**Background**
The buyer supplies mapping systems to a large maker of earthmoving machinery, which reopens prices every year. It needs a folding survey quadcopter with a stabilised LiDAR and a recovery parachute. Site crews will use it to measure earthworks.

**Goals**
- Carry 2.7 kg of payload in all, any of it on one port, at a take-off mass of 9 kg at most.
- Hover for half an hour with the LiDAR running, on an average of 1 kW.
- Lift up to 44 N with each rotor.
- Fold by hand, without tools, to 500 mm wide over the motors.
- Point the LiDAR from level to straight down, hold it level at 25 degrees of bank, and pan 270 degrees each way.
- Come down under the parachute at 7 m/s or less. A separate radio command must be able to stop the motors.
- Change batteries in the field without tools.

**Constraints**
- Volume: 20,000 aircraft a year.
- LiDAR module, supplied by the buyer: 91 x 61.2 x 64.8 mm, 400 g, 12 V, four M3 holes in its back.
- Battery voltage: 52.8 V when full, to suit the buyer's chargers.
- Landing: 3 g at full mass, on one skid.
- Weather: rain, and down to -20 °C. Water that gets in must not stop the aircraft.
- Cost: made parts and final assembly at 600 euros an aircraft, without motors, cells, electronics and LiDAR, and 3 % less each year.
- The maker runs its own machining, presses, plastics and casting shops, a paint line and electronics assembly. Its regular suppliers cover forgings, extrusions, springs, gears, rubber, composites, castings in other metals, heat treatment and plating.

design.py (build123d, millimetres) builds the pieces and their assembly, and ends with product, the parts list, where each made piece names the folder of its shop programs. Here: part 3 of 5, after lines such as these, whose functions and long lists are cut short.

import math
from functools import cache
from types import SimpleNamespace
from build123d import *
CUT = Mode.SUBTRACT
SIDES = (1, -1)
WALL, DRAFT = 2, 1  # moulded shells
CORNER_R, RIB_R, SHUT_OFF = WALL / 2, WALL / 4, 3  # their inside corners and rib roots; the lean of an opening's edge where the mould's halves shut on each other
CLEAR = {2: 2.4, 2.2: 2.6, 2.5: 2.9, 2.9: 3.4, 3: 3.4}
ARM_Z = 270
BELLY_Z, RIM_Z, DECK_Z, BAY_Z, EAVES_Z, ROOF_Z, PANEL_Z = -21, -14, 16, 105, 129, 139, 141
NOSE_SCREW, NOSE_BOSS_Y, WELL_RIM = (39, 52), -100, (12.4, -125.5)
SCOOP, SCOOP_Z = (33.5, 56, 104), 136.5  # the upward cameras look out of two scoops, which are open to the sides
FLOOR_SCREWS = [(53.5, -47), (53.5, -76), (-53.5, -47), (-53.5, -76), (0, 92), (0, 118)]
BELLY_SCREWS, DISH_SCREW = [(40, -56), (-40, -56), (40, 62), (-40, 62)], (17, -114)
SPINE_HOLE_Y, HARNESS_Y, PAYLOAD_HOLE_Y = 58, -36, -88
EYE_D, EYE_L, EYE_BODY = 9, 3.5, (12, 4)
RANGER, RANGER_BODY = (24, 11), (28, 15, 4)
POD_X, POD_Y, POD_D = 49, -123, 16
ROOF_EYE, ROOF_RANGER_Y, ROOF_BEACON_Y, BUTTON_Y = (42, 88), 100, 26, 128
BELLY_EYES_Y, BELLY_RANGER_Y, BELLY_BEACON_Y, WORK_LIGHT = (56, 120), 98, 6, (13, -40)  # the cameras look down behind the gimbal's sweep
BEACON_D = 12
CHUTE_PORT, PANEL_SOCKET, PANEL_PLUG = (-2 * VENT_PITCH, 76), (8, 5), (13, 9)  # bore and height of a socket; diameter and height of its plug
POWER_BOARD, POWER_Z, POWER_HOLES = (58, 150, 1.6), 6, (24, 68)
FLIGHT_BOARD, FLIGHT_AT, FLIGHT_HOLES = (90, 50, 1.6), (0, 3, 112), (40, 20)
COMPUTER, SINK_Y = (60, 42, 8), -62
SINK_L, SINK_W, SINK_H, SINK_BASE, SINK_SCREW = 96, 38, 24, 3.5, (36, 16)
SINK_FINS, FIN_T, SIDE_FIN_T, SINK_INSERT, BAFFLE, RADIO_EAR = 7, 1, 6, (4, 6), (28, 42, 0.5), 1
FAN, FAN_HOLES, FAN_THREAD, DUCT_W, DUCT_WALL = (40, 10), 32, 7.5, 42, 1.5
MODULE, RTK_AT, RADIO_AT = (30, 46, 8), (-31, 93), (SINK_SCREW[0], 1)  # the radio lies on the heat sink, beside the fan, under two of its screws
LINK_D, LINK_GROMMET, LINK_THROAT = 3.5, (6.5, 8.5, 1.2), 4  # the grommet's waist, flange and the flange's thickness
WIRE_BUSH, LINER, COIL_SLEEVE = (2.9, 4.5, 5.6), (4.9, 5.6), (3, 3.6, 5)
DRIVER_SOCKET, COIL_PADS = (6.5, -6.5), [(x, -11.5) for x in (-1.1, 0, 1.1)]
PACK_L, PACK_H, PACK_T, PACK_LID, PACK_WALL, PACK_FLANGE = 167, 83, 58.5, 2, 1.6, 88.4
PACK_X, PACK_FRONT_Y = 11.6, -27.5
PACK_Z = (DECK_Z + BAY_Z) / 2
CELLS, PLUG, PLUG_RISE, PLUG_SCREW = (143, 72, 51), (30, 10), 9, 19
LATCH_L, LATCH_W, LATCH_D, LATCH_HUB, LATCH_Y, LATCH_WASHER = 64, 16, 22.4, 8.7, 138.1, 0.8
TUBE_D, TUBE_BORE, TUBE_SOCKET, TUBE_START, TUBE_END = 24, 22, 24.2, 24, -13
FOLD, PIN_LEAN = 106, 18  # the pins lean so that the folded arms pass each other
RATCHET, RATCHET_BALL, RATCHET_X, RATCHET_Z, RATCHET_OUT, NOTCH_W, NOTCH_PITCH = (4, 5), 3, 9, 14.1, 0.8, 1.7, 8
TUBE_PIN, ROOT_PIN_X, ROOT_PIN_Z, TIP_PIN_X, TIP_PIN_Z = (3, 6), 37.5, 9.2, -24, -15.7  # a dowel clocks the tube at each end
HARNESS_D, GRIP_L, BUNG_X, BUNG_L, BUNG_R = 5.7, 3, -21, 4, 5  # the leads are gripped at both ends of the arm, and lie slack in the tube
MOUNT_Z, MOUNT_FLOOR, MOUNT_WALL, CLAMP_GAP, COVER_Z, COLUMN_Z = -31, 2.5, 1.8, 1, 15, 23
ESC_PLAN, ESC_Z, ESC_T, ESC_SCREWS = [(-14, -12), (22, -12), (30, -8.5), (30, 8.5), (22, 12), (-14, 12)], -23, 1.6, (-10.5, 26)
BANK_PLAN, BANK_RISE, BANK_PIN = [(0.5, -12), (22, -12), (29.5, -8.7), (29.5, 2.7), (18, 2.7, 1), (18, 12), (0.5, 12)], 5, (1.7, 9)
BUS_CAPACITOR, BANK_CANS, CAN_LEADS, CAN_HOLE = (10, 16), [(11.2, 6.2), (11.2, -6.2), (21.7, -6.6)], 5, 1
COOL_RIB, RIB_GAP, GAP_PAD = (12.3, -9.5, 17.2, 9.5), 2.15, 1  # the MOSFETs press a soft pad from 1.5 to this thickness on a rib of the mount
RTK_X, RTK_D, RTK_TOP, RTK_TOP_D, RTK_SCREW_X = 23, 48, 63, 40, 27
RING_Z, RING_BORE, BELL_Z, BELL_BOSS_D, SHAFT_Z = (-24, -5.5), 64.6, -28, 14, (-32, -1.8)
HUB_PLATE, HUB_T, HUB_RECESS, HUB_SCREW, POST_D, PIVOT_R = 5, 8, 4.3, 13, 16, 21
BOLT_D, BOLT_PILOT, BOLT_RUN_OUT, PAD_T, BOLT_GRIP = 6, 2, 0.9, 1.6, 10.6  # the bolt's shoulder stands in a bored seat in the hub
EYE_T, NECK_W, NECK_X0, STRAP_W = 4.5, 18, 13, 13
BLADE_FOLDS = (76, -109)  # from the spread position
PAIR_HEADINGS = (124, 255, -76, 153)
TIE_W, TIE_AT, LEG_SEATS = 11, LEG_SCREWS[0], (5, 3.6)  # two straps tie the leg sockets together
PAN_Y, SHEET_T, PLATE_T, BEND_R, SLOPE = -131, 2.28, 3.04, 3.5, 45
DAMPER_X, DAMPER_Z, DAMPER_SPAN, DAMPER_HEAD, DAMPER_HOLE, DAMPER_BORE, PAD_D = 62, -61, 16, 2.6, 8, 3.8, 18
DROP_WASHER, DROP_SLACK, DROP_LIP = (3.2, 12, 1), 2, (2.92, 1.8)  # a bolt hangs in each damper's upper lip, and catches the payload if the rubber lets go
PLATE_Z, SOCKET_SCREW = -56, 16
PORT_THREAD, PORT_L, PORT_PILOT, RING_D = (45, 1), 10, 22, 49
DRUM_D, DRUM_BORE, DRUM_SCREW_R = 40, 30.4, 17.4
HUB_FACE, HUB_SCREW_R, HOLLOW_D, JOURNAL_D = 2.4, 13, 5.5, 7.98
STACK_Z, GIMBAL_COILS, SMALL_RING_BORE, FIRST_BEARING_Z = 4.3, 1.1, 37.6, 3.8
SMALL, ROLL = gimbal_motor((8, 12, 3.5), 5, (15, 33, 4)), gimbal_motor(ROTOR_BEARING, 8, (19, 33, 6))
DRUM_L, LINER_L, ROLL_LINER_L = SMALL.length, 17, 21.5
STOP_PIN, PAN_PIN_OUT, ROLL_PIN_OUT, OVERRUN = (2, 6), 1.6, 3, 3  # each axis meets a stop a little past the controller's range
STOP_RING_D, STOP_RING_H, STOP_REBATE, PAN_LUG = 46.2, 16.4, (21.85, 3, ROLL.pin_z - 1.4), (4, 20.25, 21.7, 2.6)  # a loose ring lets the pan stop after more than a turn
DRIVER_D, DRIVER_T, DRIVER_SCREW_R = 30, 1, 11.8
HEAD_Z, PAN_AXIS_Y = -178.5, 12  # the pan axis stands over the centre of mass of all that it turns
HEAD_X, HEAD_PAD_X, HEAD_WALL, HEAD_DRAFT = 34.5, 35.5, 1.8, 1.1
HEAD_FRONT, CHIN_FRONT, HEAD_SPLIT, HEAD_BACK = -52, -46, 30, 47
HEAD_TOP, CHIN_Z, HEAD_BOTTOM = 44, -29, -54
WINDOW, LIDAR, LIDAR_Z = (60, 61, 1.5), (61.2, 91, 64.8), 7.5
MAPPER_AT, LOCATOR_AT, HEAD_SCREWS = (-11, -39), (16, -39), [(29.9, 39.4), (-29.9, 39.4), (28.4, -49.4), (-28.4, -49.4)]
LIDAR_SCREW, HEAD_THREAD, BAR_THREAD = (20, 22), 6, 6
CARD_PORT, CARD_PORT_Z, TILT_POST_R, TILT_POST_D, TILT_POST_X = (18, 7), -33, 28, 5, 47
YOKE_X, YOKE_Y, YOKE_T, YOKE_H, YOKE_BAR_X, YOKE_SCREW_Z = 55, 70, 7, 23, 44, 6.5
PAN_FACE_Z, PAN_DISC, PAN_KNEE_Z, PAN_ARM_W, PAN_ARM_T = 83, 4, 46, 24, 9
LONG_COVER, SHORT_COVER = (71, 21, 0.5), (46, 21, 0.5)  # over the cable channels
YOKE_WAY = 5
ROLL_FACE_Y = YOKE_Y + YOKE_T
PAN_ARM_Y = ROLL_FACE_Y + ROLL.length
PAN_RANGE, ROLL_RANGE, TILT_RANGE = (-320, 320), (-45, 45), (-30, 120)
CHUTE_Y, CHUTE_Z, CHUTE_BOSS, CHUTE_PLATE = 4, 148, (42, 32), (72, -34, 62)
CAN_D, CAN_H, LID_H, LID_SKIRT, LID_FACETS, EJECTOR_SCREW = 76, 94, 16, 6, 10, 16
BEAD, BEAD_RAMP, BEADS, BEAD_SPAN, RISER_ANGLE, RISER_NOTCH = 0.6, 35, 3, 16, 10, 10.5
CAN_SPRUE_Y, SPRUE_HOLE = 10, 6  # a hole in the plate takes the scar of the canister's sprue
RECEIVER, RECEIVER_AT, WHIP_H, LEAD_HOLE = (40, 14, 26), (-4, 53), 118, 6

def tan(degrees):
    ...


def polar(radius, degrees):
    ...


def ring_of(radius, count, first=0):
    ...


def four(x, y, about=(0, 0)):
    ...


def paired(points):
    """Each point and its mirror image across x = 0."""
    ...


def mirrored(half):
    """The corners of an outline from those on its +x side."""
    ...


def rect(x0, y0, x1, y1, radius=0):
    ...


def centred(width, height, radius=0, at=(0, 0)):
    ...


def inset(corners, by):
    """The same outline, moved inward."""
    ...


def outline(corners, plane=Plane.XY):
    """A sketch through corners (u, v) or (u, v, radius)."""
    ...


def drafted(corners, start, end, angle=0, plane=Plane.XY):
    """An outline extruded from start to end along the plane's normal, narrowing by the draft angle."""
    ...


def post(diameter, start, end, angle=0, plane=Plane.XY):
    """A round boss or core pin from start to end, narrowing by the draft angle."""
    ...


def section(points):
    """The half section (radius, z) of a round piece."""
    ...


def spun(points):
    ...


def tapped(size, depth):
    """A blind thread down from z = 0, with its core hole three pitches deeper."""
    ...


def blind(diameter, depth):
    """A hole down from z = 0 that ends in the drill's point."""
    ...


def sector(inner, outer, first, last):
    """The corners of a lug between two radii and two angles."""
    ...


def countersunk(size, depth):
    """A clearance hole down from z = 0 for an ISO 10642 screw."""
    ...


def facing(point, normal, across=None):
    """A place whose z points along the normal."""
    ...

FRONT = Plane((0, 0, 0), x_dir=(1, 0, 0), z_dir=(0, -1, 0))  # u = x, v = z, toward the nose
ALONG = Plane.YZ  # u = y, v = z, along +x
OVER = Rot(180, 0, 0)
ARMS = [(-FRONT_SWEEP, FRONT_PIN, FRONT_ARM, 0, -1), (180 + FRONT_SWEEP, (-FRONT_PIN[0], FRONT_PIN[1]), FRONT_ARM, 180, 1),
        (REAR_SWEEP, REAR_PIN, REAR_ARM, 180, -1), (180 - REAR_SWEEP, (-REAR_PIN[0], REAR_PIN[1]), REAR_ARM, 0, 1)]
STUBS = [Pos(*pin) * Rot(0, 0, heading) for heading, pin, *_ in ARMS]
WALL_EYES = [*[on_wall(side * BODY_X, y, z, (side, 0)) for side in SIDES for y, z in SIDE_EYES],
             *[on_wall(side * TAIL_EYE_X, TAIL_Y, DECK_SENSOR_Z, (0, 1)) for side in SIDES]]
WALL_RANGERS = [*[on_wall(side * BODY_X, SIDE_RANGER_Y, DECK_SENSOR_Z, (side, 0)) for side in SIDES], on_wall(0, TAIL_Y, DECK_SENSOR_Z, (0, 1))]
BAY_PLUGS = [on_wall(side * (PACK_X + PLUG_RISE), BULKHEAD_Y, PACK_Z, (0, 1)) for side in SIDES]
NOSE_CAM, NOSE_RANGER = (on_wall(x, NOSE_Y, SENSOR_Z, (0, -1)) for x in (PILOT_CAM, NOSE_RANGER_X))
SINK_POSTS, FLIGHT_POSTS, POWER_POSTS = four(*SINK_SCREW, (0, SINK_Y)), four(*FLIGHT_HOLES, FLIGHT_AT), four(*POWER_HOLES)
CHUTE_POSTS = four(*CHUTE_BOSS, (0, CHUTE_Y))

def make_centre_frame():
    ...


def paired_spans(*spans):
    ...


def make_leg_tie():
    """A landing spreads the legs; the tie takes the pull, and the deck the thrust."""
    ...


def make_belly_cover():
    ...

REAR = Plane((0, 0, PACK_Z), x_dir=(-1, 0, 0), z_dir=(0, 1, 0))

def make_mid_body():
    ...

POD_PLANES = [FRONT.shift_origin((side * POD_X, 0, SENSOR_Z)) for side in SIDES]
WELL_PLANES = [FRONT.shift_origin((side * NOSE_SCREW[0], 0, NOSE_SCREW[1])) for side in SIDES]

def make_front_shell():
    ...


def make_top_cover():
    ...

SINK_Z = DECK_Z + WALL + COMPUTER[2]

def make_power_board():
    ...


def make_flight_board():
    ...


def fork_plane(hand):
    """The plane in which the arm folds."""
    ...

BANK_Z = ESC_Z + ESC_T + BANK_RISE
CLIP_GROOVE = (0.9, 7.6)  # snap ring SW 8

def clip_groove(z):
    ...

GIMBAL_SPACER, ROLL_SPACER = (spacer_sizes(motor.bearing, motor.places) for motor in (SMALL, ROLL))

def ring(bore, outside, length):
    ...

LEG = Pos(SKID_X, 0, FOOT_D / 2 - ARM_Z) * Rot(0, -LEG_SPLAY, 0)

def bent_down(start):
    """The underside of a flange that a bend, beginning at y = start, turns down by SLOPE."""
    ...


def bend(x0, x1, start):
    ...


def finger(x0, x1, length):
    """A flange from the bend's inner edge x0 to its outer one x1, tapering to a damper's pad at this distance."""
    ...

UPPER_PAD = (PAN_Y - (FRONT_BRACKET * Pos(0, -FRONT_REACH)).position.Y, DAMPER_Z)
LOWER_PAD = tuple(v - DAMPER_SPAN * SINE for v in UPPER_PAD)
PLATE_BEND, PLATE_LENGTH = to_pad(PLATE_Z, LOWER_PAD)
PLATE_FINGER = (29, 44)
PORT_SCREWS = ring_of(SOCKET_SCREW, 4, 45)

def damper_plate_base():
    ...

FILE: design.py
def make_damper_plate():
    with BuildPart() as plate:
        extrude(damper_plate_base(), PLATE_T)
        for turn in (Location(), Rot(0, 0, 180)):
            for x0, x1 in paired_spans(PLATE_FINGER):
                add(bend(x0, x1, PLATE_BEND).moved(turn))
                extrude(finger(x0, x1, PLATE_LENGTH).moved(turn * bent_down(PLATE_BEND)), PLATE_T)
    return plate.part


def make_damper():
    pad, neck, half = DAMPER_SPAN / 2, DAMPER_HOLE / 2, PLATE_T / 2
    upper = [(6.6, 2.2, 3), (4.9, pad - half - 1.6, 0.8), (5.6, pad - half - 0.8), (5.6, pad - half), (neck, pad - half), (neck, pad + half),
             (5.4, pad + half), (5.4, pad + half + 0.8), (3.4, pad + half + DAMPER_HEAD), (DAMPER_BORE / 2, pad + half + DAMPER_HEAD)]
    with BuildPart() as damper:
        revolve(section([*[(c[0], -c[1], *c[2:]) for c in reversed(upper)], *upper]), Axis.Z)
        with BuildSketch(Plane.XY.offset(upper[-1][1])):
            Circle(DAMPER_BORE / 2)
            Circle(DROP_LIP[0] / 2, mode=CUT)
        extrude(amount=-DROP_LIP[1])
    return damper.part


# The payload port: z = 0 is the face on which the plug seats.
PORT_R, PLUG_FLANGE = PORT_THREAD[0] / 2, (43, 2.5)
PLUG_L = PLATE_Z - PORT_L - (HEAD_Z + PAN_FACE_Z + ROLL.length)
CONTACT_D, DOWEL_R, DOWEL_HOLE, DOWEL_SLIP, PORT_DEPTH = 12, 13.6, 2.98, 3.2, 6.5
PORT_KEY = (3, 12)  # it stands 8 proud, so the ring's thread cannot catch until it has found its hole
# The contact blocks meet at this height. Each lies with its flange on a seat that takes the springs' force, and a peg clocks it to the key
MATING_Z, CONTACT_FLANGE, CONTACT_PEG, PEG_AT, PEG_HOLE = 5, (19, 1.5), (2, 2), (8, 0), 2.05
SOCKET_OUTSIDE = [(PORT_R - 0.8, 0), (PORT_R, 0.8), (PORT_R, PORT_L)]
FLANGE_SEAT, CONTACT_BORE = CONTACT_FLANGE[0] / 2 + 0.05, CONTACT_D / 2 + 0.05
SOCKET_INSIDE = [(PORT_PILOT / 2 + 0.55, 0), (PORT_PILOT / 2 + 0.05, 0.5), (PORT_PILOT / 2 + 0.05, MATING_Z + 0.5), (FLANGE_SEAT, MATING_Z + 0.5),
                 (FLANGE_SEAT, MATING_Z + CONTACT_FLANGE[1]), (CONTACT_BORE, MATING_Z + CONTACT_FLANGE[1]), (CONTACT_BORE, PORT_L)]


def make_payload_socket():
    with BuildPart() as socket:
        revolve(section(SOCKET_OUTSIDE + SOCKET_INSIDE[::-1]), Axis.Z)
        with Locations(*[(x, y, PORT_L) for x, y in PORT_SCREWS]):
            add(tapped(3, PORT_DEPTH), mode=CUT)
        with Locations((DOWEL_R, 0)):
            Hole(DOWEL_SLIP / 2)
        with Locations(PEG_AT):
            Hole(PEG_HOLE / 2)
    return socket.part


RING_TOP, RING_FOOT = 6, -PLUG_FLANGE[1] - 2
RING_RELIEF = (2.5, PLUG_FLANGE[0] + 2.5)  # it also holds an O-ring 43 x 1.5, whose drag keeps the ring from working loose
RING_LEAD, RING_LEAD_ANGLE = 1, 20  # the plug's flange enters that O-ring by a cone (ISO 3601-2), whose edges tumbling rounds
RING_INSIDE = [(PORT_R, RING_TOP), (PORT_R, -PLUG_FLANGE[1]), (DRUM_D / 2 + 0.2, -PLUG_FLANGE[1]), (DRUM_D / 2 + 0.2, RING_FOOT)]
RING_OUTSIDE = [(RING_D / 2 - 0.5, RING_TOP), (RING_D / 2, RING_TOP - 0.5), (RING_D / 2, RING_FOOT)]


def make_lock_ring():
    with BuildPart() as piece:
        revolve(section(RING_OUTSIDE + RING_INSIDE[::-1]), Axis.Z)
        add(post(RING_RELIEF[1], -PLUG_FLANGE[1], RING_RELIEF[0] - PLUG_FLANGE[1]), mode=CUT)
    return piece.part


DRUM_SCREWS, HUB_SCREWS, DRIVER_SCREWS = ring_of(DRUM_SCREW_R, 3, 90), ring_of(HUB_SCREW_R, 3, 90), ring_of(DRIVER_SCREW_R, 2)
PLUG_TOP = [(PORT_PILOT / 2 - 0.5, MATING_Z), (PORT_PILOT / 2, MATING_Z - 0.5), (PORT_PILOT / 2, 0), (PLUG_FLANGE[0] / 2, 0)]
PLUG_LEAD_IN = [(PLUG_FLANGE[0] / 2, RING_LEAD - PLUG_FLANGE[1]), (PLUG_FLANGE[0] / 2 - RING_LEAD * tan(RING_LEAD_ANGLE), -PLUG_FLANGE[1])]
PLUG_SKIRT = [(DRUM_D / 2 - 0.3, -PLUG_L), (DRUM_D / 2, 0.3 - PLUG_L), (DRUM_D / 2, -PLUG_FLANGE[1])]
PLUG_ROOM = [(DRUM_BORE / 2, -PLUG_L), (DRUM_BORE / 2, -4), (CONTACT_BORE, -4), (CONTACT_BORE, MATING_Z - CONTACT_FLANGE[1])]
PLUG_SEAT = [(FLANGE_SEAT, MATING_Z - CONTACT_FLANGE[1]), (FLANGE_SEAT, MATING_Z)]


def make_payload_plug():
    with BuildPart() as plug:
        revolve(section(PLUG_TOP + PLUG_LEAD_IN + PLUG_SKIRT[::-1] + PLUG_ROOM + PLUG_SEAT), Axis.Z)
        with Locations(*DRUM_SCREWS):
            add(countersunk(2, PLUG_L), mode=CUT)
        with Locations((DOWEL_R, 0)):
            add(post(DOWEL_HOLE, 0, -4), mode=CUT)
        with Locations(PEG_AT):
            Hole(PEG_HOLE / 2)
    return plug.part


# ---------------------------------------------------------------- gimbal motors

PHASE_WAY, PHASE_WAY_D, STOP_PIN_FIT = COIL_PADS[1], 3.5, STOP_PIN[0] - 0.02


def hub_profile(motor):
    """The inner rings slip onto the journal, and are bonded there under an axial preload of 15 N."""
    r, shoulder, spigot = JOURNAL_D / 2, (motor.bearing[0] + 0.3 * (motor.bearing[1] - motor.bearing[0])) / 2, SMALL_RING_BORE / 2 - 0.02
    return [(r - 0.3, motor.hub_end), (r, motor.hub_end - 0.3), (r, FIRST_BEARING_Z), (shoulder, FIRST_BEARING_Z), (shoulder, HUB_FACE),
            (spigot, HUB_FACE), (spigot, motor.ring[0]), (DRUM_D / 2, motor.ring[0]), (DRUM_D / 2, 0)]


def gimbal_hub(motor):
    with BuildPart() as hub:
        revolve(section([(HOLLOW_D / 2, motor.hub_end), *hub_profile(motor), (HOLLOW_D / 2, 0)]), Axis.Z)
        add(clip_groove(motor.clip), mode=CUT)
        with Locations(*[(x, y, HUB_FACE) for x, y in HUB_SCREWS]):
            add(countersunk(2, HUB_FACE), mode=CUT)
    return hub.part


def make_gimbal_hub():
    return gimbal_hub(SMALL)


def make_roll_hub():
    return gimbal_hub(ROLL)


DRUM_TIP = FIRST_BEARING_Z - 0.9


def drum_outside(motor):
    r, top = motor.stack[0] / 2, STACK_Z + motor.stack[2]
    return [(r - 0.32, DRUM_TIP), (r - 0.02, DRUM_TIP + 0.3), (r - 0.02, top), (r + 1, top), (r + 1, motor.web), (DRUM_D / 2 - 0.3, motor.web),
            (DRUM_D / 2, motor.web + 0.3), (DRUM_D / 2, motor.length)]


def drum_inside(motor):
    seat, lip, room = (motor.bearing[1] - 0.012) / 2, 0.45 * motor.bearing[1], max(8, motor.bearing[1] / 2 + 0.7)  # N7
    return [(DRUM_BORE / 2, motor.length), (DRUM_BORE / 2, motor.ledge), (room, motor.ledge), (room, motor.clip), (seat + 0.3, motor.clip), (seat, motor.clip - 0.3),
            (seat, FIRST_BEARING_Z), (lip, FIRST_BEARING_Z), (lip, DRUM_TIP)]


STOP_PIN_MOUTH, STOP_PIN_DEPTH = facing((0, -DRUM_D / 2, ROLL.pin_z), (0, -1, 0)), STOP_PIN[1] - PAN_PIN_OUT + 0.6


def gimbal_drum(motor):
    with BuildPart() as drum:
        revolve(section(drum_outside(motor) + drum_inside(motor)), Axis.Z)
        with Locations(*DRUM_SCREWS, *DRIVER_SCREWS):
            Hole(1)
        with Locations(PHASE_WAY):
            Hole(PHASE_WAY_D / 2)
    return drum.part


def make_gimbal_drum():
    return gimbal_drum(SMALL)


def make_roll_drum():
    with BuildPart() as drum:
        add(gimbal_drum(ROLL))
        with Locations(STOP_PIN_MOUTH):
            add(blind(STOP_PIN_FIT, STOP_PIN_DEPTH), mode=CUT)
    return drum.part


def make_gimbal_spacer():
    return ring(*GIMBAL_SPACER)


def make_roll_spacer():
    return ring(*ROLL_SPACER)


IDLER_RING = (SMALL_RING_BORE, DRUM_D, SMALL.ring[1] - SMALL.ring[0])


def make_idler_ring():
    return ring(*IDLER_RING)


def half_angle(width, radius):
    return math.degrees(math.asin(width / 2 / radius))


# The drum's pin and the pan arm's lug each run most of a turn in a rebate of the ring before they meet its lugs.
PAN_LUG_HALF = half_angle(PAN_LUG[0], PAN_LUG[1])
RING_LUG_HALF = (360 - PAN_RANGE[1] - OVERRUN - half_angle(STOP_PIN[0], DRUM_D / 2 + 0.8) - PAN_LUG_HALF) / 2


def stop_rebate(mouth, floor, lug):
    """A rebate that runs all round but for a lug at this angle."""
    corners = [(DRUM_D / 2, mouth), (STOP_REBATE[0] + 0.08, mouth), (STOP_REBATE[0], floor), (DRUM_D / 2, floor)]
    return Solid.revolve(section(corners), 360 - 2 * RING_LUG_HALF, Axis.Z).moved(Rot(0, 0, lug + RING_LUG_HALF))


def make_stop_ring():
    with BuildPart() as piece:
        add(post(STOP_RING_D, 0, STOP_RING_H, 0.6))
        waist = (DRUM_D + 0.7) / 2 - STOP_REBATE[2] * tan(0.6)  # the bore is drafted both ways from the floor of the upper rebate
        revolve(section([(0, 0), ((DRUM_D + 0.7) / 2, 0), (waist, STOP_REBATE[2]), (waist + 0.08, STOP_RING_H), (0, STOP_RING_H)]), Axis.Z, mode=CUT)
        add([stop_rebate(0, STOP_REBATE[1], 270), stop_rebate(STOP_RING_H, STOP_REBATE[2], 90)], mode=CUT)
    return piece.part


def make_gimbal_driver():
    with BuildPart() as pcb:
        with BuildSketch():
            Circle(DRIVER_D / 2)
            Circle(HOLLOW_D / 2, mode=CUT)
            with Locations(*DRIVER_SCREWS):
                Circle(1.1, mode=CUT)
        extrude(amount=DRIVER_T)
    return pcb.part


# ---------------------------------------------------------------- gimbal links and head

DISH, GATE_FLAT = 1.8, -19.6  # room over a driver board; where the yoke bar's gate is sheared off
PAN_BACK = PAN_ARM_Y + 4.5
PAN_PATH = [(PAN_AXIS_Y + 10, PAN_FACE_Z), (PAN_AXIS_Y + 24, PAN_FACE_Z), (PAN_BACK, PAN_KNEE_Z), (PAN_BACK, 12)]
ROLL_MOTOR = facing((0, ROLL_FACE_Y, 0), (0, 1, 0), (-1, 0, 0))
PAN_INNER = [(PAN_AXIS_Y + 10, PAN_FACE_Z - 7), (PAN_AXIS_Y + 22, PAN_FACE_Z - PAN_ARM_T), (PAN_ARM_Y, PAN_KNEE_Z - 7.5), (PAN_ARM_Y, 12)]
PAN_MOTOR = Pos(0, PAN_AXIS_Y, PAN_FACE_Z)
TILT_MOTORS = [facing((side * HEAD_PAD_X, 0, 0), (side, 0, 0), (0, 0, 1)) * Rot(0, 0, 90 - 90 * side) for side in SIDES]


def pan_beam(width, inner, outer):
    """A beam along the pan arm, between two lines of (y, z); its flanks lean in toward the inner one."""
    wires = [Wire.make_polygon([(-width / 2, *o), (width / 2, *o), (width / 2 - 0.6, *i), (0.6 - width / 2, *i)]) for i, o in zip(inner, outer)]
    return Solid.make_loft(wires, ruled=True)


def pan_casting():
    """The pan arm before it is drilled."""
    roof_line = [(PAN_AXIS_Y + 4, PAN_FACE_Z - PAN_DISC), (PAN_AXIS_Y + 24, PAN_FACE_Z - PAN_DISC), (PAN_ARM_Y + DISH, PAN_KNEE_Z - 2), (PAN_ARM_Y + DISH, 10)]
    mouth = [(PAN_AXIS_Y + 4, PAN_FACE_Z - 12), (PAN_AXIS_Y + 21, PAN_FACE_Z - 12), (PAN_ARM_Y - 3, PAN_KNEE_Z - 10), (PAN_ARM_Y - 3, 10)]
    with BuildPart() as arm:
        add([post(STOP_RING_D, 0, -PAN_DISC, 3, Plane(PAN_MOTOR)), post(DRUM_D + 0.5, -PAN_BACK, -PAN_ARM_Y, 3, FRONT)])
        add(pan_beam(PAN_ARM_W, PAN_INNER, PAN_PATH))
        add(pan_beam(PAN_ARM_W - 6, roof_line, mouth), mode=CUT)
        add(post(DRUM_BORE, -PAN_ARM_Y, -PAN_ARM_Y - DISH, 8, FRONT), mode=CUT)
        add(post(HOLLOW_D + 1.5, -PAN_DISC, 0, 5, Plane(PAN_MOTOR)), mode=CUT)
        add(drafted(sector(*PAN_LUG[1:3], 90 - PAN_LUG_HALF, 90 + PAN_LUG_HALF), 0, PAN_LUG[3], 2, Plane(PAN_MOTOR)))
    return arm.part


ROLL_DRUM = ROLL_MOTOR * Rot(0, 0, 180)
PAN_HUB = PAN_MOTOR * Rot(0, 0, 180)


def make_pan_arm():
    with BuildPart() as arm:
        add(pan_casting())
        with Locations(*[PAN_HUB * Pos(*place) for place in HUB_SCREWS]):
            add(post(2, 0, -PAN_ARM_T), mode=CUT)
        with Locations(*[ROLL_DRUM * Pos(x, y, PAN_BACK - ROLL_FACE_Y) for x, y in DRUM_SCREWS]):
            add(countersunk(2, PAN_BACK - PAN_ARM_Y), mode=CUT)
    return arm.part


def bar_casting():
    """The back of the yoke before it is drilled; z = 0 lies against the roll motor, and -z points forward."""
    with BuildPart() as bar:
        add([drafted(centred(2 * YOKE_BAR_X + 4, YOKE_H), 0, -YOKE_T, 3), post(DRUM_D, 0, -5, 3)])
        add(drafted(centred(2 * YOKE_BAR_X, 60), 1, -10), mode=Mode.INTERSECT)
        for side in SIDES:
            add(drafted(rect(side * 19, 2.4 - YOKE_H / 2, side * (YOKE_BAR_X - 10), YOKE_H / 2 - 2.4, 2), -YOKE_T, -2, 5), mode=CUT)
        add(drafted(centred(2 * YOKE_BAR_X + 4, YOKE_WAY), -YOKE_T, -2.5, 6), mode=CUT)
        add([post(HOLLOW_D + 2, -YOKE_T, 0, 4), drafted(rect(-8, -DRUM_D, 8, GATE_FLAT), 0, -YOKE_T, -2)], mode=CUT)
        # two horns reach back along the roll motor to the pin in its drum
        first = ROLL_RANGE[1] + OVERRUN + half_angle(STOP_PIN[0], DRUM_D / 2 + ROLL_PIN_OUT) - 1
        for side in SIDES:
            span = 90 - side * first, 90 - side * (first + 14)
            add([drafted(sector(DRUM_D / 2 - 2, DRUM_D / 2 + 4.6, *span), 0, -2, 3), drafted(sector(DRUM_D / 2 + 0.5, DRUM_D / 2 + 4.6, *span), 0, ROLL.pin_z + 1.5, 1.5)])
    return bar.part


BAR_ENDS = [facing((side * YOKE_BAR_X, y, -YOKE_T / 2), (side, 0, 0)) for side in SIDES for y in (YOKE_SCREW_Z, -YOKE_SCREW_Z)]


def make_yoke_bar():
    with BuildPart() as bar:
        add(bar_casting())
        with Locations(*HUB_SCREWS):
            Hole(1)
        with Locations(*BAR_ENDS):
            add(tapped(2.5, BAR_THREAD), mode=CUT)
    return bar.part


ARM_T, ARM_DEPTH = YOKE_X - HEAD_PAD_X - DRUM_L, HEAD_PAD_X + DRUM_L - YOKE_BAR_X


def yoke_casting():
    """A side of the yoke before it is drilled; z = 0 lies against the drum, and -y points aft."""
    back = -YOKE_Y - YOKE_T
    plan = mirrored([(YOKE_H / 2, back, 2), (YOKE_H / 2 + 0.5, -34, 20), (17, -9)])
    ribs = mirrored([(YOKE_H / 2, back, 2), (YOKE_H / 2 + 0.4, -DRUM_D / 2 - 2, 2)])
    with BuildPart() as arm:
        add([post(DRUM_D + 0.6, 0, ARM_T, 15), drafted(plan, 0, ARM_T, 15), drafted(ribs, 0, -ARM_DEPTH, 3)])
        add(drafted(rect(2.4 - YOKE_H / 2, -YOKE_Y + 1, YOKE_H / 2 - 2.4, -DRUM_D / 2 - 4.4, 2), -ARM_DEPTH, 0.6, 4), mode=CUT)
        add(drafted(centred(YOKE_WAY + 1, 8.5, at=(0, -YOKE_Y - 0.25)), -ARM_DEPTH, -3, 6), mode=CUT)
        add([post(DRUM_BORE, 0, DISH, 8), drafted(rect(-4.5, -DRUM_D / 2 - 8, 4.5, -10), -ARM_DEPTH, DISH, 4)], mode=CUT)
    return arm.part


YOKE_SCREWS = [(side * YOKE_SCREW_Z, -YOKE_Y - YOKE_T / 2) for side in SIDES]


def make_yoke_arm():
    with BuildPart() as arm:
        add(yoke_casting())
        with Locations(*[(x, y, ARM_T) for x, y in DRUM_SCREWS]):
            add(countersunk(2, ARM_T), mode=CUT)
        with Locations(*[(x, y, ARM_T) for x, y in YOKE_SCREWS]):
            add(countersunk(2.5, ARM_T + ARM_DEPTH), mode=CUT)
    return arm.part


def channel_cover(length, width, thickness):
    with BuildPart() as cover:
        extrude(outline(centred(length, width, 2)), thickness)
    return cover.part


def make_long_cover():
    return channel_cover(*LONG_COVER)


def make_short_cover():
    return channel_cover(*SHORT_COVER)


HEAD_UPPER, HEAD_LOWER = rect(-HEAD_X, CHIN_Z, HEAD_X, HEAD_TOP, 5), rect(1.5 - HEAD_X, HEAD_BOTTOM, HEAD_X - 1.5, 0, 5)
HEAD_RIM = mirrored([(HEAD_X - 1.5, HEAD_BOTTOM, 5), (HEAD_X - 1.5, CHIN_Z - 1, 3), (HEAD_X, CHIN_Z + 3, 3), (HEAD_X, HEAD_TOP, 5)])
WINDOW_HOLE = centred(WINDOW[0] - 4, WINDOW[1] - 4, 3, (0, LIDAR_Z))


def head_box(wall=0):
    """The head case's outside; with a wall, the room in it."""
    return [drafted(inset(HEAD_UPPER, wall), -HEAD_SPLIT, -HEAD_FRONT - (3 if wall else 0), HEAD_DRAFT, FRONT),
            drafted(inset(HEAD_LOWER, wall), -HEAD_SPLIT, -CHIN_FRONT - wall, HEAD_DRAFT, FRONT)]


# Two posts on each side of the head meet the yoke arm at the ends of the tilt.
TILT_POST_HALF = half_angle(YOKE_H + TILT_POST_D - 1, TILT_POST_R)
TILT_POSTS = [polar(TILT_POST_R, side * (OVERRUN + TILT_POST_HALF) - end) for side, end in zip(SIDES, TILT_RANGE)]


def head_casting():
    """The head case before it is drilled."""
    with BuildPart() as case:
        add(head_box())
        fillet(case.edges().group_by(Axis.Y)[0], HEAD_WALL)
        with Locations(*TILT_MOTORS):
            add(post(DRUM_D + 5, -3, 0, 20))
        skin = case.part
        add([post(TILT_POST_D, side * (HEAD_X - 2), side * TILT_POST_X, 2.5, ALONG.shift_origin((0, y, z))) for side in SIDES for y, z in TILT_POSTS])
        add(head_box(HEAD_WALL), mode=CUT)
        for x, z in HEAD_SCREWS:  # gussets for the screws
            i, j = math.copysign(1, x), math.copysign(1, z)
            add(drafted([(x - 9.2 * i, z + 6 * j), (x + 6 * i, z + 6 * j), (x + 6 * i, z - 9.2 * j)], -HEAD_SPLIT, -HEAD_FRONT, -0.7, FRONT) & skin)
        add(drafted(centred(WINDOW[0] + 0.6, WINDOW[1] + 0.6, 4.3, (0, LIDAR_Z)), -HEAD_FRONT, -HEAD_FRONT - WINDOW[2], 5, FRONT), mode=CUT)
        add(drafted(WINDOW_HOLE, -HEAD_FRONT, -HEAD_FRONT - 3, 5, FRONT), mode=CUT)
        add(drafted(centred(21, 15, 2, MAPPER_AT), -CHIN_FRONT, -CHIN_FRONT - HEAD_WALL, 5, FRONT), mode=CUT)
        add(post(EYE_D + 0.7, -CHIN_FRONT, -CHIN_FRONT - HEAD_WALL, 5, FRONT.shift_origin((LOCATOR_AT[0], 0, LOCATOR_AT[1]))), mode=CUT)
        with Locations(*TILT_MOTORS):
            add(post(HOLLOW_D + 1, 0, -4.2, 4), mode=CUT)
    return case.part


def make_head_case():
    with BuildPart() as case:
        add(head_casting())
        with Locations(*[motor * Pos(*place) for motor in TILT_MOTORS for place in HUB_SCREWS]):
            add(post(2, 0, -4.2), mode=CUT)
        with Locations(*[facing((x, HEAD_SPLIT, z), (0, 1, 0)) for x, z in HEAD_SCREWS]):
            add(tapped(2, HEAD_THREAD), mode=CUT)
    return case.part


def head_lid(wall=0):
    """The head's back; with a wall, the room in it."""
    back = mirrored([(HEAD_X - 4, HEAD_BOTTOM + 9, 5), (HEAD_X - 2.2, CHIN_Z - 1, 3), (HEAD_X - 0.8, CHIN_Z + 3, 3), (HEAD_X - 0.8, HEAD_TOP - 1, 5)])
    return Solid.make_loft([outline(inset(plan, wall), FRONT.offset(-y)).outer_wire() for plan, y in ((HEAD_RIM, HEAD_SPLIT), (back, HEAD_BACK - wall))], ruled=True)


LIDAR_BACK, LIDAR_SCREWS, BACK_SEAT = HEAD_FRONT + 3.3 + LIDAR[1], four(*LIDAR_SCREW, (0, LIDAR_Z)), HEAD_SPLIT + 3
CORNER_PLANES, LIDAR_PLANES = ([FRONT.shift_origin((x, 0, z)) for x, z in places] for places in (HEAD_SCREWS, LIDAR_SCREWS))


def corner_steps(reach, start):
    """The corners of the back, from this far inside the screws."""
    return [drafted(rect(x - math.copysign(reach, x), z - math.copysign(reach, z), x + math.copysign(12, x), z + math.copysign(12, z), reach), -start, -HEAD_BACK, -3, FRONT)
            for x, z in HEAD_SCREWS]


def back_holes():
    card_slot = drafted(centred(CARD_PORT[0] + 0.4, CARD_PORT[1] + 0.4, 2.2, (0, CARD_PORT_Z)), HEAD_WALL - HEAD_BACK, -HEAD_BACK, -4, FRONT)
    return [card_slot, *corner_steps(2.2, BACK_SEAT), *[post(CLEAR[2] + 0.2, -HEAD_SPLIT, -BACK_SEAT, -3, plane) for plane in CORNER_PLANES],
            *[post(CLEAR[3], -LIDAR_BACK, -HEAD_BACK, -4, plane) for plane in LIDAR_PLANES]]


def make_head_back():
    with BuildPart() as back:
        add(head_lid())
        for k in range(-3, 4):  # cooling fins
            add(drafted(centred(2, 56, 0.9, (k * 4.6, LIDAR_Z)), -HEAD_BACK, -HEAD_BACK - 2, 6, FRONT))
        add(head_lid(HEAD_WALL), mode=CUT)
        add([step & head_lid(0.5) for step in corner_steps(2.2 + HEAD_WALL, HEAD_SPLIT)])
        add([post(7.5, -LIDAR_BACK, -HEAD_BACK + 1, -5, plane) for plane in LIDAR_PLANES])
        add(back_holes(), mode=CUT)
    return back.part


# ---------------------------------------------------------------- parachute

CHUTE_PLAN = mirrored([(CHUTE_PLATE[0], CHUTE_PLATE[1], 6), (CHUTE_PLATE[0], -12, 6), (52, -4, 6), (52, 12, 6), (CHUTE_PLATE[0], 20, 6),
                       (CHUTE_PLATE[0], 42, 6), (30, CHUTE_PLATE[2], 6)])
BRIDLE, THIMBLE = (64, 27), (3.4, 6, 9)  # bore, shank and flange of the bushes through which the bridle runs
EJECTOR_SCREWS, BRIDLE_HOLES = four(EJECTOR_SCREW, EJECTOR_SCREW, (0, CHUTE_Y)), four(*BRIDLE, (0, CHUTE_Y))

def make_parachute_plate():
    with BuildPart() as plate:
        with BuildSketch():
            add(outline(CHUTE_PLAN))
            with Locations(*CHUTE_POSTS, *EJECTOR_SCREWS):
                Circle(CLEAR[3] / 2, mode=CUT)
            with Locations(*BRIDLE_HOLES):
                Circle(THIMBLE[1] / 2 + 0.03, mode=CUT)
            with Locations((0, CHUTE_Y)):
                Circle((WIRE_BUSH[1] + 0.05) / 2, mode=CUT)
            with Locations((0, CHUTE_Y + CAN_SPRUE_Y)):
                Circle(SPRUE_HOLE / 2, mode=CUT)
        extrude(amount=SHEET_T)
    return plate.part


CAN_FOOT, BEAD_Z = CAN_D / 2 - CAN_H * tan(0.7), CAN_H - 1.8


def riser_notch():
    """Open upward, so that the canopy's riser pulls free."""
    return drafted(centred(8, 4.5, at=(CAN_D / 2 - 1, 0)), CAN_H, CAN_H - RISER_NOTCH, SHUT_OFF).moved(Rot(0, 0, RISER_ANGLE))


def make_canister():
    r = CAN_D / 2
    with BuildPart() as can:
        revolve(section([(0, 0), (CAN_FOOT, 0, 3), (r, BEAD_Z), (r - 0.1, CAN_H), (r - WALL, CAN_H), (CAN_FOOT - WALL, WALL, 1), (0, WALL)]), Axis.Z)
        # Short beads, ramped both ways: the lid holds about 120 N, and the ejector throws it off.
        ramp = (BEAD + 0.3) / tan(BEAD_RAMP)
        with PolarLocations(0, BEADS, RISER_ANGLE + 180 / BEADS - BEAD_SPAN / 2):
            add(Solid.revolve(section([(r - 0.3, BEAD_Z - ramp), (r + BEAD, BEAD_Z), (r - 0.3, BEAD_Z + ramp)]), BEAD_SPAN, Axis.Z))
        add(riser_notch(), mode=CUT)
        with Locations(*four(EJECTOR_SCREW, EJECTOR_SCREW)):
            Hole(CLEAR[3] / 2)
        Hole(LEAD_HOLE / 2)
    return can.part


def lid_dome(wall=0):
    rows = [(CAN_D / 2 + 0.9, 2), (CAN_D / 2 - 7, LID_H - 5), (16, LID_H)]
    return Solid.make_loft([outline(ring_of(r - wall * 1.3, LID_FACETS), Plane.XY.offset(z - wall)).outer_wire() for r, z in rows], ruled=True)


def make_canister_lid():
    r, crest = CAN_D / 2, BEAD_Z - CAN_H
    barb = [(r + BEAD + 0.2, -LID_SKIRT), (r + 0.15, -4), (r + 0.1, crest - (BEAD - 0.05) / tan(BEAD_RAMP)), (r + BEAD + 0.05, crest)]
    with BuildPart() as lid:
        revolve(section([(0, 2), (r + 1.9, 2, 1), (r + 2.1, -LID_SKIRT), *barb, (r + BEAD, 0), (0, 0)]), Axis.Z)
        add(lid_dome())
        add(lid_dome(WALL), mode=CUT)
    return lid.part


# ---------------------------------------------------------------- bought parts

# Machine screws and the blade bolts go in with medium thread locker.
SCREWS = {
    "Root screw": "ISO7380 M3x10", "Stub screw": "ISO7380 M3x12", "Leg screw": "ISO4762 M3x10", "Frame screw": "TAPPING 2.9x9.5",
    "Rear bracket screw": "ISO7380 M3x20", "Cover screw": "TAPPING 2.2x6.5", "Plug screw": "ISO10642 M2x6", "Fan screw": "ISO7380 M3x16",
    "Front bracket screw": "ISO7380 M3x16", "Clamp screw": "ISO4762 M3x16", "Motor screw": "ISO7380 M3x8", "Controller screw": "ISO7045 M2x6",
    "Antenna screw": "TAPPING 2.2x6.5", "Hub screw": "ISO10642 M3x10", "Socket screw": "ISO7380 M3x8", "Gimbal screw": "ISO10642 M2x6",
    "Roll drum screw": "ISO10642 M2x8", "Pan drum screw": "ISO10642 M2x12", "Driver screw": "ISO7045 M2x4", "Yoke screw": "ISO10642 M2.5x16",
    "Head screw": "ISO4762 M2x8", "Lidar screw": "ISO7380 M3x10", "Ejector screw": "ISO7380 M3x10", "Damper bolt": "ISO7380 M3x35",
    "Sink screw": "ISO4762 M3x30", "Bank screw": "ISO7045 M2x12",
}


@cache
def screw(name):
    standard, size = SCREWS[name].split()
    d, length = (float(v) for v in size.lstrip("M").split("x"))
    r, cap = d / 2, {2: 1.9, 3: 2.75}.get(d, 0)
    head = {"ISO4762": [(0, d), (0.9 * cap, d), (cap, 0.9 * d), (cap, 0), (r, 0)],
            "ISO7380": [(0, 0.55 * d), (0.4 * d, 0.55 * d), (0.86 * d, 0.22 * d), (0.95 * d, 0.08 * d), (0.95 * d, 0), (r, 0)],
            "ISO7045": [(0, 0.8 * d), (0.6 * d, 0.8 * d), (d, 0.35 * d), (d, 0), (r, 0)],
            "TAPPING": [(0, 0.83 * d), (0.62 * d, 0.83 * d), (0.95 * d, 0.45 * d), (0.95 * d, 0), (r, 0)],
            "ISO10642": [(0, 0), (1.12 * d, 0), (r, -0.62 * d)]}[standard]
    tip = [(r, 0.8 * d - length), (0.1 * d, -length)] if standard == "TAPPING" else [(r, 0.12 * d - length), (0.38 * d, -length)]
    with BuildPart() as piece:
        revolve(section([*head, *tip, (0, -length)]), Axis.Z)
        with BuildSketch(Plane.XY.offset(head[0][1])):
            RegularPolygon(0.33 * d, 6, major_radius=False)
        extrude(amount=-0.35 * d, mode=CUT)
    return piece.part


def lock_nut(size, flats, height):
    with BuildPart() as piece:
        with BuildSketch():
            RegularPolygon(flats / 2, 6, major_radius=False)
        extrude(amount=0.8 * size)
        add(post(flats - 0.4, 0, height))
        Hole(size / 2)
    return piece.part


def insert(size, outside, length):
    with BuildPart() as piece:
        add(spun(rect(size / 2, -length, outside / 2, 0)))
    return piece.part


def dowel(diameter, length):
    r, chamfer = diameter / 2, diameter / 10
    with BuildPart() as piece:
        add(spun([(0, 0), (r - chamfer, 0), (r, chamfer), (r, length - chamfer), (r - chamfer, length), (0, length)]))
    return piece.part


def arm_tube(arms):
    """Cut to length and drilled for its dowels; of the two holes at the root, one serves on each side of the aircraft."""
    length = arms[0][2]
    holes = [(ROOT_PIN_X, 90 + flip + hand * PIN_LEAN) for *_, flip, hand in arms] + [(length + TIP_PIN_X, 270)]
    with BuildPart() as piece:
        add(ring(TUBE_BORE, TUBE_D, length + TUBE_END - TUBE_START))
        with Locations(*[Rot(0, 0, angle) * Pos(0, 0, x - TUBE_START) for x, angle in holes]):
            add(post(TUBE_PIN[0] + 0.05, 0, TUBE_D, plane=ALONG), mode=CUT)
    return piece.part


def plunger(size, ball_d, collar=0, rim=0):
    """The case of a ball plunger; z = 0 is its mouth. A collar is a rim with a right-angled cone under it."""
    with BuildPart() as piece:
        add(post(size[0], 0, -size[1]))
        if collar:
            add(spun([(0, 0), (collar / 2, 0), (collar / 2, -rim), (0, -rim - collar / 2)]))
        add(post(ball_d + 0.1, 0, 1 - size[1]), mode=CUT)
    return piece.part


def ball(diameter):
    with BuildPart() as piece:
        Sphere(diameter / 2)
    return piece.part


def thimble():
    bore, shank, flange = (d / 2 for d in THIMBLE)
    with BuildPart() as piece:
        add(spun([(bore, -SHEET_T - 1, 0.8), (shank, -SHEET_T - 1), (shank, 0), (flange, 0), (flange, 2, 0.8), (bore, 2, 1.6)]))
    return piece.part


def wire_bush():
    bore, shank, flange = (d / 2 for d in WIRE_BUSH)
    with BuildPart() as piece:
        add(spun([(bore, -MOUNT_FLOOR), (shank, -MOUNT_FLOOR), (shank, 0), (flange, 0), (flange, 1), (bore, 1)]))
    return piece.part


def link_grommet():
    """As it sits on its lead; z = 0 is the underside of the board."""
    (waist, flange, lip), top = LINK_GROMMET, POWER_BOARD[2]
    with BuildPart() as piece:
        add(spun([(LINK_D / 2, -lip), (flange / 2, -lip), (flange / 2, 0), (waist / 2, 0), (waist / 2, top), (flange / 2, top), (flange / 2, top + lip), (LINK_D / 2, top + lip)]))
    return piece.part


def o_ring(bore, cord):
    with BuildPart() as piece:
        Torus((bore + cord) / 2, cord / 2)
    return piece.part


def inner_ring(bore, outside, width):
    return ring(bore, bore + 0.325 * (outside - bore), width)


def outer_ring(bore, outside, width):
    """With its balls and shields."""
    shield, race = (bore + 0.375 * (outside - bore)) / 2, (outside - 0.3 * (outside - bore)) / 2
    with BuildPart() as piece:
        add(spun([(shield, 0.15), (race, 0.15), (race, 0), (outside / 2, 0), (outside / 2, width), (race, width), (race, width - 0.15), (shield, width - 0.15)]))
    return piece.part


def wave_washer():
    """Its free height is 0.4 more than its room."""
    sections = [outline(rect(3.2, -0.1, 6, 0.1), Plane.XZ).moved(Rot(0, 0, turn) * Pos(0, 0, 0.4 * math.cos(math.radians(3 * turn)))) for turn in range(0, 361, 20)]
    with BuildPart() as piece:
        loft(sections[:10], ruled=True)
        loft(sections[9:], ruled=True)
    return piece.part


def circlip():
    with BuildPart() as piece:
        with BuildSketch():
            Circle(CLIP_GROOVE[1] / 2 + 1)
            Circle(CLIP_GROOVE[1] / 2, mode=CUT)
            with Locations((5, 0)):
                Rectangle(4, 1.4, mode=CUT)
        extrude(amount=0.8)
    return piece.part


def stator(bore, outside, z, height, slots, overhang):
    """A laminated stack with a coil on each tooth."""
    yoke, shoe = max(outside * 0.29, bore / 2 + 1.1), outside / 2 - 1.2
    coil = 2 * yoke * math.sin(math.pi / slots) - 0.3
    with BuildPart() as piece:
        with BuildSketch(Plane.XY.offset(z)):
            Circle(outside / 2)
            Circle(shoe, mode=CUT)
            with PolarLocations(outside / 2, slots, 180 / slots):
                Rectangle(4, outside / slots * 0.6, mode=CUT)
            Circle(yoke + 0.5)
            Circle(bore / 2, mode=CUT)
        extrude(amount=height)
        with Locations((0, 0, z + height / 2)), PolarLocations((yoke + shoe + 0.5) / 2, slots):
            Box(shoe - yoke + 0.1, coil, height + 2 * overhang)
    return piece.part


def gimbal_stator(motor):
    bore, outside, height = motor.stack
    return stator(bore, outside, STACK_Z, height, 12, GIMBAL_COILS)


def magnet_ring(bore, outside, span, magnets, poles):
    """A steel yoke with its magnets."""
    with BuildPart() as piece:
        add(spun(rect(bore / 2, span[0], outside / 2, span[1])))
        with Locations((0, 0, sum(magnets) / 2)), PolarLocations(bore / 2 - 0.85, poles):
            Box(2, 0.8 * math.pi * (bore - 3.7) / poles, magnets[1] - magnets[0])
    return piece.part


def gimbal_magnets(motor):
    return magnet_ring(SMALL_RING_BORE, DRUM_D, motor.ring, (STACK_Z - 0.3, STACK_Z + motor.stack[2] + 0.3), 14)


def camera(barrel=EYE_D, length=EYE_L, body=EYE_BODY):
    """z = 0 is the face that is bonded behind a wall."""
    with BuildPart() as piece:
        add(spun([(0, -body[1]), (body[0] / 2, -body[1]), (body[0] / 2, 0), (barrel / 2, 0), (barrel / 2, length), (0.38 * barrel, length), (0.3 * barrel, length - 1), (0, length - 0.5)]))
    return piece.part


def ranger():
    with BuildPart() as piece:
        extrude(outline(centred(*RANGER_BODY[:2], 3)), -RANGER_BODY[2])
        extrude(outline(centred(*RANGER, RANGER[1] / 2)), 2.8)
        with Locations(*paired([(6, 0, 2.8)])):
            Hole(3.6, 0.8)
    return piece.part


def lamp_unit(height):
    """A beacon, work light or sealed button with a flange behind the wall."""
    with BuildPart() as piece:
        add(spun([(0, -3), (BEACON_D / 2 + 2, -3), (BEACON_D / 2 + 2, 0), (BEACON_D / 2, 0), (BEACON_D / 2, height, min(height - 1.5, 3)), (0, height)]))
    return piece.part


def panel_socket():
    with BuildPart() as piece:
        add(spun([(0, -3), (BEACON_D / 2 + 2, -3), (BEACON_D / 2 + 2, 0), (BEACON_D / 2, 0), (BEACON_D / 2, PANEL_SOCKET[1]), (0, PANEL_SOCKET[1])]))
        add(post(PANEL_SOCKET[0], 0, PANEL_SOCKET[1]), mode=CUT)
    return piece.part


def panel_plug():
    """Its leads leave sideways; z = 0 is the floor of its socket."""
    (nose, depth), (body, height) = PANEL_SOCKET, PANEL_PLUG
    with BuildPart() as piece:
        add(spun([(0, 0), (nose / 2, 0), (nose / 2, depth), (body / 2, depth), (body / 2, depth + height, 1.5), (0, depth + height)]))
    return piece.part


def card_port():
    """With its rubber cap; z = 0 is the face that is bonded behind the wall."""
    with BuildPart() as piece:
        extrude(outline(centred(CARD_PORT[0] + 4, CARD_PORT[1] + 4, 2)), -12)
        extrude(outline(centred(*CARD_PORT, 2)), HEAD_WALL + 0.8)
    return piece.part


def gap_pad():
    with BuildPart() as piece:
        extrude(outline(rect(*COOL_RIB, 1)), GAP_PAD)
    return piece.part


def block(length, width, height, radius=1):
    with BuildPart() as piece:
        extrude(outline(centred(length, width, radius)), height)
    return piece.part


def puck(diameter, height):
    with BuildPart() as piece:
        add(post(diameter, 0, height))
    return piece.part


def radio():
    with BuildPart() as piece:
        add(block(*MODULE))
        with Locations(*[(0, side * SINK_SCREW[1] - RADIO_AT[1], MODULE[2]) for side in SIDES]):
            CounterBoreHole(CLEAR[3] / 2, 3.3, MODULE[2] - RADIO_EAR)
    return piece.part


def capacitor():
    with BuildPart() as piece:
        add(post(BUS_CAPACITOR[0], 0, BUS_CAPACITOR[1]))
        with Locations(*paired([(CAN_LEADS / 2, 0)])):
            add(post(0.8, 0, -ESC_T - 0.8))
    return piece.part


def bank_pin():
    """Its shoulders keep the two boards apart."""
    diameter, length = BANK_PIN
    with BuildPart() as piece:
        add([post(diameter, (BANK_RISE - length) / 2, (BANK_RISE + length) / 2), post(diameter + 1, 0, BANK_RISE)])
    return piece.part


def fan():
    with BuildPart() as piece:
        with BuildSketch():
            RectangleRounded(FAN[0], FAN[0], 3)
            Circle(FAN[0] / 2 - 1.2, mode=CUT)
            Circle(9)
            with PolarLocations(14, 7):
                Rectangle(11, 1.6, rotation=20)
            with Locations(*four(FAN_HOLES / 2, FAN_HOLES / 2)):
                Circle(1.7, mode=CUT)
        extrude(amount=FAN[1])
    return piece.part


def bay_plug():
    with BuildPart() as piece:
        extrude(outline(centred(PLUG[1] + 2, 2 * PLUG_SCREW + 6, 1)), -4)
        extrude(outline(centred(PLUG[1], PLUG[0], 1)), 12.2)
        with Locations(*[(0, side * PLUG_SCREW) for side in SIDES]):
            Hole(1)
    return piece.part


def contact_block(height):
    """z = 0 is its mating face."""
    flange = CONTACT_FLANGE[1]
    with BuildPart() as piece:
        add([post(CONTACT_FLANGE[0], 0, flange), post(CONTACT_D, flange, height)])
        with Locations(PEG_AT):
            add(post(CONTACT_PEG[0], flange, flange + CONTACT_PEG[1]))
    return piece.part


def pack_socket():
    with BuildPart() as piece:
        extrude(outline(centred(12, PLUG[0] + 4)), PLUG[1] + 4)
        add(drafted(centred(PLUG[0] + 1, PLUG[1] + 1, at=(0, PLUG_RISE - PACK_LID)), -6, 2, plane=ALONG), mode=CUT)
    return piece.part


def pack_guard():
    """It stands against the front of the cells; its four lamps reach up to the case."""
    with BuildPart() as piece:
        extrude(outline(centred(7, 60, 1, (3, 0))), 36)
        with Locations((0, 0, 35)), GridLocations(0, 6, 1, 4):
            Box(1.7, 3.2, 5.2, align=(Align.CENTER, Align.CENTER, Align.MIN))
    return piece.part


def cell_stack():
    with BuildPart() as piece:
        extrude(outline(centred(*CELLS[:2], 2)), CELLS[2])
        for k in range(1, 12):
            extrude(outline(centred(4, CELLS[1], at=(CELLS[0] / 2 + 1, 0)), Plane.XY.offset(k * CELLS[2] / 12)), 0.3, both=True, mode=CUT)
    return piece.part


def lidar():
    """z = 0 is its back, with four M3 holes."""
    x, y, corner = LIDAR[0] / 2, LIDAR[2] / 2, 7.5
    with BuildPart() as piece:
        extrude(outline(mirrored([(x - corner, -y), (x, corner - y), (x, y - corner), (x - corner, y)])), LIDAR[1])
        with Locations(*four(*LIDAR_SCREW)):
            add(post(3, 0, 8), mode=CUT)
    return piece.part


def mapping_camera():
    with BuildPart() as piece:
        extrude(outline(centred(26, 21, 2)), -40)
        extrude(outline(centred(20, 14, 1.5)), 1.2)
        with Locations((0, 0, 1.2)):
            Hole(5.5, 0.6)
    return piece.part


EJECTOR = (66, 16)  # its conical spring packs flat under the piston


def canopy():
    """Packed to 0.46 g/cm3, it fills the canister up to the lid."""
    r, top = CAN_D / 2 - 3, CAN_H - WALL - EJECTOR[1]
    with BuildPart() as piece:
        add(spun([(0, 0), (r, 0), (r, top), (r - 8.1, top + LID_H - 7.1), (12.6, top + LID_H - 2.1), (0, top + LID_H - 2.1)]))
    return piece.part


def ejector():
    with BuildPart() as piece:
        add(post(EJECTOR[0], 0, EJECTOR[1]))
        with Locations(*four(EJECTOR_SCREW, EJECTOR_SCREW)):
            add(post(3, 0, 8), mode=CUT)
    return piece.part


def receiver():
    with BuildPart() as piece:
        extrude(outline(centred(*RECEIVER[:2], 2)), RECEIVER[2])
        with Locations((-4, 0)):
            add(spun([(0, 0), (3, 0), (3, WHIP_H - 26), (5.5, WHIP_H - 24), (5.5, WHIP_H - 10), (4, WHIP_H - 9), (4, WHIP_H, 2), (0, WHIP_H)]))
    return piece.part


# ---------------------------------------------------------------- where the copies stand

def up(z):
    return Pos(0, 0, z)


def at(base, points, z=0, turn=Location()):
    return [base * Pos(x, y, z) * turn for x, y in points]


def on_each(bases, *places):
    return [base * place for base in bases for place in places]


AIR = up(ARM_Z)
PINS = [AIR * stub for stub in STUBS]
ROOTS = [pin * Rot(arm[3], 0, 0) for pin, arm in zip(PINS, ARMS)]
RATCHETS = on_each(ROOTS, Pos(RATCHET_X, 0))
HINGES = [root * fork_plane(arm[4]).location for root, arm in zip(ROOTS, ARMS)]
PIN_AXES = [pin * fork_plane(arm[4]).location for pin, arm in zip(PINS, ARMS)]
TUBES = [pin * ALONG.location for pin in PINS]
TIPS = [pin * Pos(arm[2], 0, 0) for pin, arm in zip(PINS, ARMS)]
BUNGS = on_each(TIPS, ALONG.offset(BUNG_X).location)
MOTORS = on_each(TIPS, up(MOUNT_Z))
ROTORS = [motor * Rot(0, 0, heading - arm[0] - (sum(BLADE_FOLDS) + 180) / 2) for motor, arm, heading in zip(MOTORS, ARMS, PAIR_HEADINGS)]
HUBS = on_each(ROTORS, up(BELL_Z))
PIVOTS = on_each(HUBS, *[Rot(0, 0, turn) * Pos(PIVOT_R, 0, -HUB_T) for turn in (0, 180)])
BLADES = [pivot * up(-PAD_T - EYE_T / 2) * Rot(0, 0, BLADE_FOLDS[k % 2]) for k, pivot in enumerate(PIVOTS)]
SPINS = (-1, 1, 1, -1)  # front left, front right, rear left, rear right; 1 is anticlockwise from above
RTKS = on_each(TIPS[2:], Pos(RTK_X, 0, COLUMN_Z))
LEGS = [AIR * LEG, AIR * Rot(0, 0, 180) * LEG]
PACKS = [AIR * facing((side * PACK_X, PACK_FRONT_Y + PACK_L / 2, PACK_Z), (side, 0, 0), (0, 1, 0)) for side in SIDES]
LATCH = AIR * REAR.offset(LATCH_Y + LATCH_WASHER).location
UNDER_HUBS = on_each(PIVOTS, OVER)
BAYS = [AIR * plug * Rot(0, 0, turn) for plug, turn in zip(BAY_PLUGS, (0, 180))]  # the right pack lies upside down, and so does its plug
BEHIND = up(-WALL)
BELLY = AIR * up(BELLY_Z + WALL)
PANEL = AIR * up(PANEL_Z - WALL)
SINK = AIR * Pos(0, SINK_Y, SINK_Z)
DUCT = SINK * up(SINK_H + FAN[1])
CAPACITORS = [place for tip in TIPS for place in at(tip, BANK_CANS, BANK_Z + ESC_T)]
TRAY = AIR * up(BAY_Z + WALL)
POWER = AIR * up(POWER_Z) * Rot(0, 180, 0)
FLIGHT = AIR * Pos(*FLIGHT_AT)
PORT = AIR * Pos(0, PAN_Y, PLATE_Z - PORT_L)
HEAD = AIR * Pos(0, PAN_Y - PAN_AXIS_Y, HEAD_Z)
GIMBAL_HUBS = on_each([HEAD], PAN_HUB, ROLL_MOTOR, *TILT_MOTORS)  # pan, roll, tilt, idler
DRUMS = on_each([HEAD], PAN_MOTOR, ROLL_DRUM, *TILT_MOTORS)
KINDS = (ROLL, ROLL, SMALL, SMALL)
# The idler has one bearing, behind its spacer; its inner ring is free to slide, so that the yoke cannot strain the tilt motor's pair.
SMALL_BEARINGS = [*on_each(DRUMS[2:3], *map(up, SMALL.places)), DRUMS[3] * up(FIRST_BEARING_Z + GIMBAL_SPACER[2])]
DAMPERS = [AIR * facing((side * DAMPER_X, PAN_Y + end * (UPPER_PAD[0] + LOWER_PAD[0]) / 2, (UPPER_PAD[1] + LOWER_PAD[1]) / 2), (0, end, 1)) for end in (-1, 1) for side in SIDES]
SHIN, KNEE = (Vector(0, *corner) for corner in PAN_INNER[1:3])
LONG_COVERS = on_each([HEAD], facing((SHIN + KNEE) / 2, (KNEE - SHIN).cross(Vector(1, 0, 0)), KNEE - SHIN), ROLL_MOTOR * up(-YOKE_T) * OVER)
SHORT_COVERS = on_each(DRUMS[2:], Pos(0, SHORT_COVER[0] / 2 + 1 - YOKE_Y, DRUM_L - ARM_DEPTH) * Rot(0, 0, 90) * OVER)
LIDAR_PLACE = HEAD * FRONT.offset(-LIDAR_BACK).location * Pos(0, LIDAR_Z)
CHIN = HEAD * FRONT.offset(-CHIN_FRONT - HEAD_WALL).location
UNDER_LIDAR = HEAD * up(LIDAR_Z - LIDAR[2] / 2)
CHUTE = AIR * up(CHUTE_Z)
CAN = CHUTE * Pos(0, CHUTE_Y, SHEET_T)
RADIO = SINK * Pos(*RADIO_AT, SINK_H)
PANEL_SOCKETS = [BELLY * Pos(0, PAYLOAD_HOLE_Y) * OVER, PANEL * Pos(*CHUTE_PORT)]
DAMPER_END = (DAMPER_SPAN + PLATE_T) / 2 + DAMPER_HEAD
DROP_NUT_Z = -DAMPER_END - DROP_SLACK - DROP_WASHER[2]
EYES = [*on_each(on_each([AIR], *WALL_EYES), BEHIND), *[AIR * plane.offset(-POD_Y - WALL).location for plane in POD_PLANES],
        *at(AIR, paired([ROOF_EYE]), SCOOP_Z - WALL), *at(BELLY, [(0, y) for y in BELLY_EYES_Y], turn=OVER), CHIN * Pos(*LOCATOR_AT)]
RANGERS = [*on_each(on_each([AIR], *WALL_RANGERS, NOSE_RANGER * Rot(0, 0, 90)), BEHIND), PANEL * Pos(0, ROOF_RANGER_Y), BELLY * Pos(0, BELLY_RANGER_Y) * OVER]
BEACONS = [PANEL * Pos(0, ROOF_BEACON_Y), BELLY * Pos(0, BELLY_BEACON_Y) * OVER]
FRAME_SCREWS = [*at(POWER, POWER_POSTS, POWER_BOARD[2]), *at(AIR, FLOOR_SCREWS, DECK_Z + WALL), *[AIR * plane.offset(WALL - NOSE_BOSS_Y).location for plane in WELL_PLANES],
                *at(AIR, BELLY_SCREWS, RIM_Z - WALL, OVER), *at(AIR, paired([DISH_SCREW]), BELLY_Z, OVER), *at(CHUTE, CHUTE_POSTS, SHEET_T)]
GIMBAL_SCREWS = [*[place for hub in GIMBAL_HUBS for place in at(hub, HUB_SCREWS, HUB_FACE)], *[place for drum in DRUMS[2:] for place in at(drum, DRUM_SCREWS, DRUM_L + ARM_T)]]

if __name__ == "__main__":
    def copies(piece, places):
        return [place * piece for place in places]

    def screws(name, places):
        return copies(screw(name), places)

    assembly = Compound(children=[
        AIR * make_centre_frame(),  # Centre frame
        *copies(make_leg_tie(), at(AIR, [(0, side * TIE_AT[1]) for side in SIDES], RIM_Z)),  # Leg tie
        AIR * make_belly_cover(),  # Belly cover
        AIR * make_mid_body(),  # Mid body
        AIR * make_front_shell(),  # Front shell
        AIR * make_top_cover(),  # Top cover
        POWER * make_power_board(),  # Power board
        FLIGHT * make_flight_board(),  # Flight board
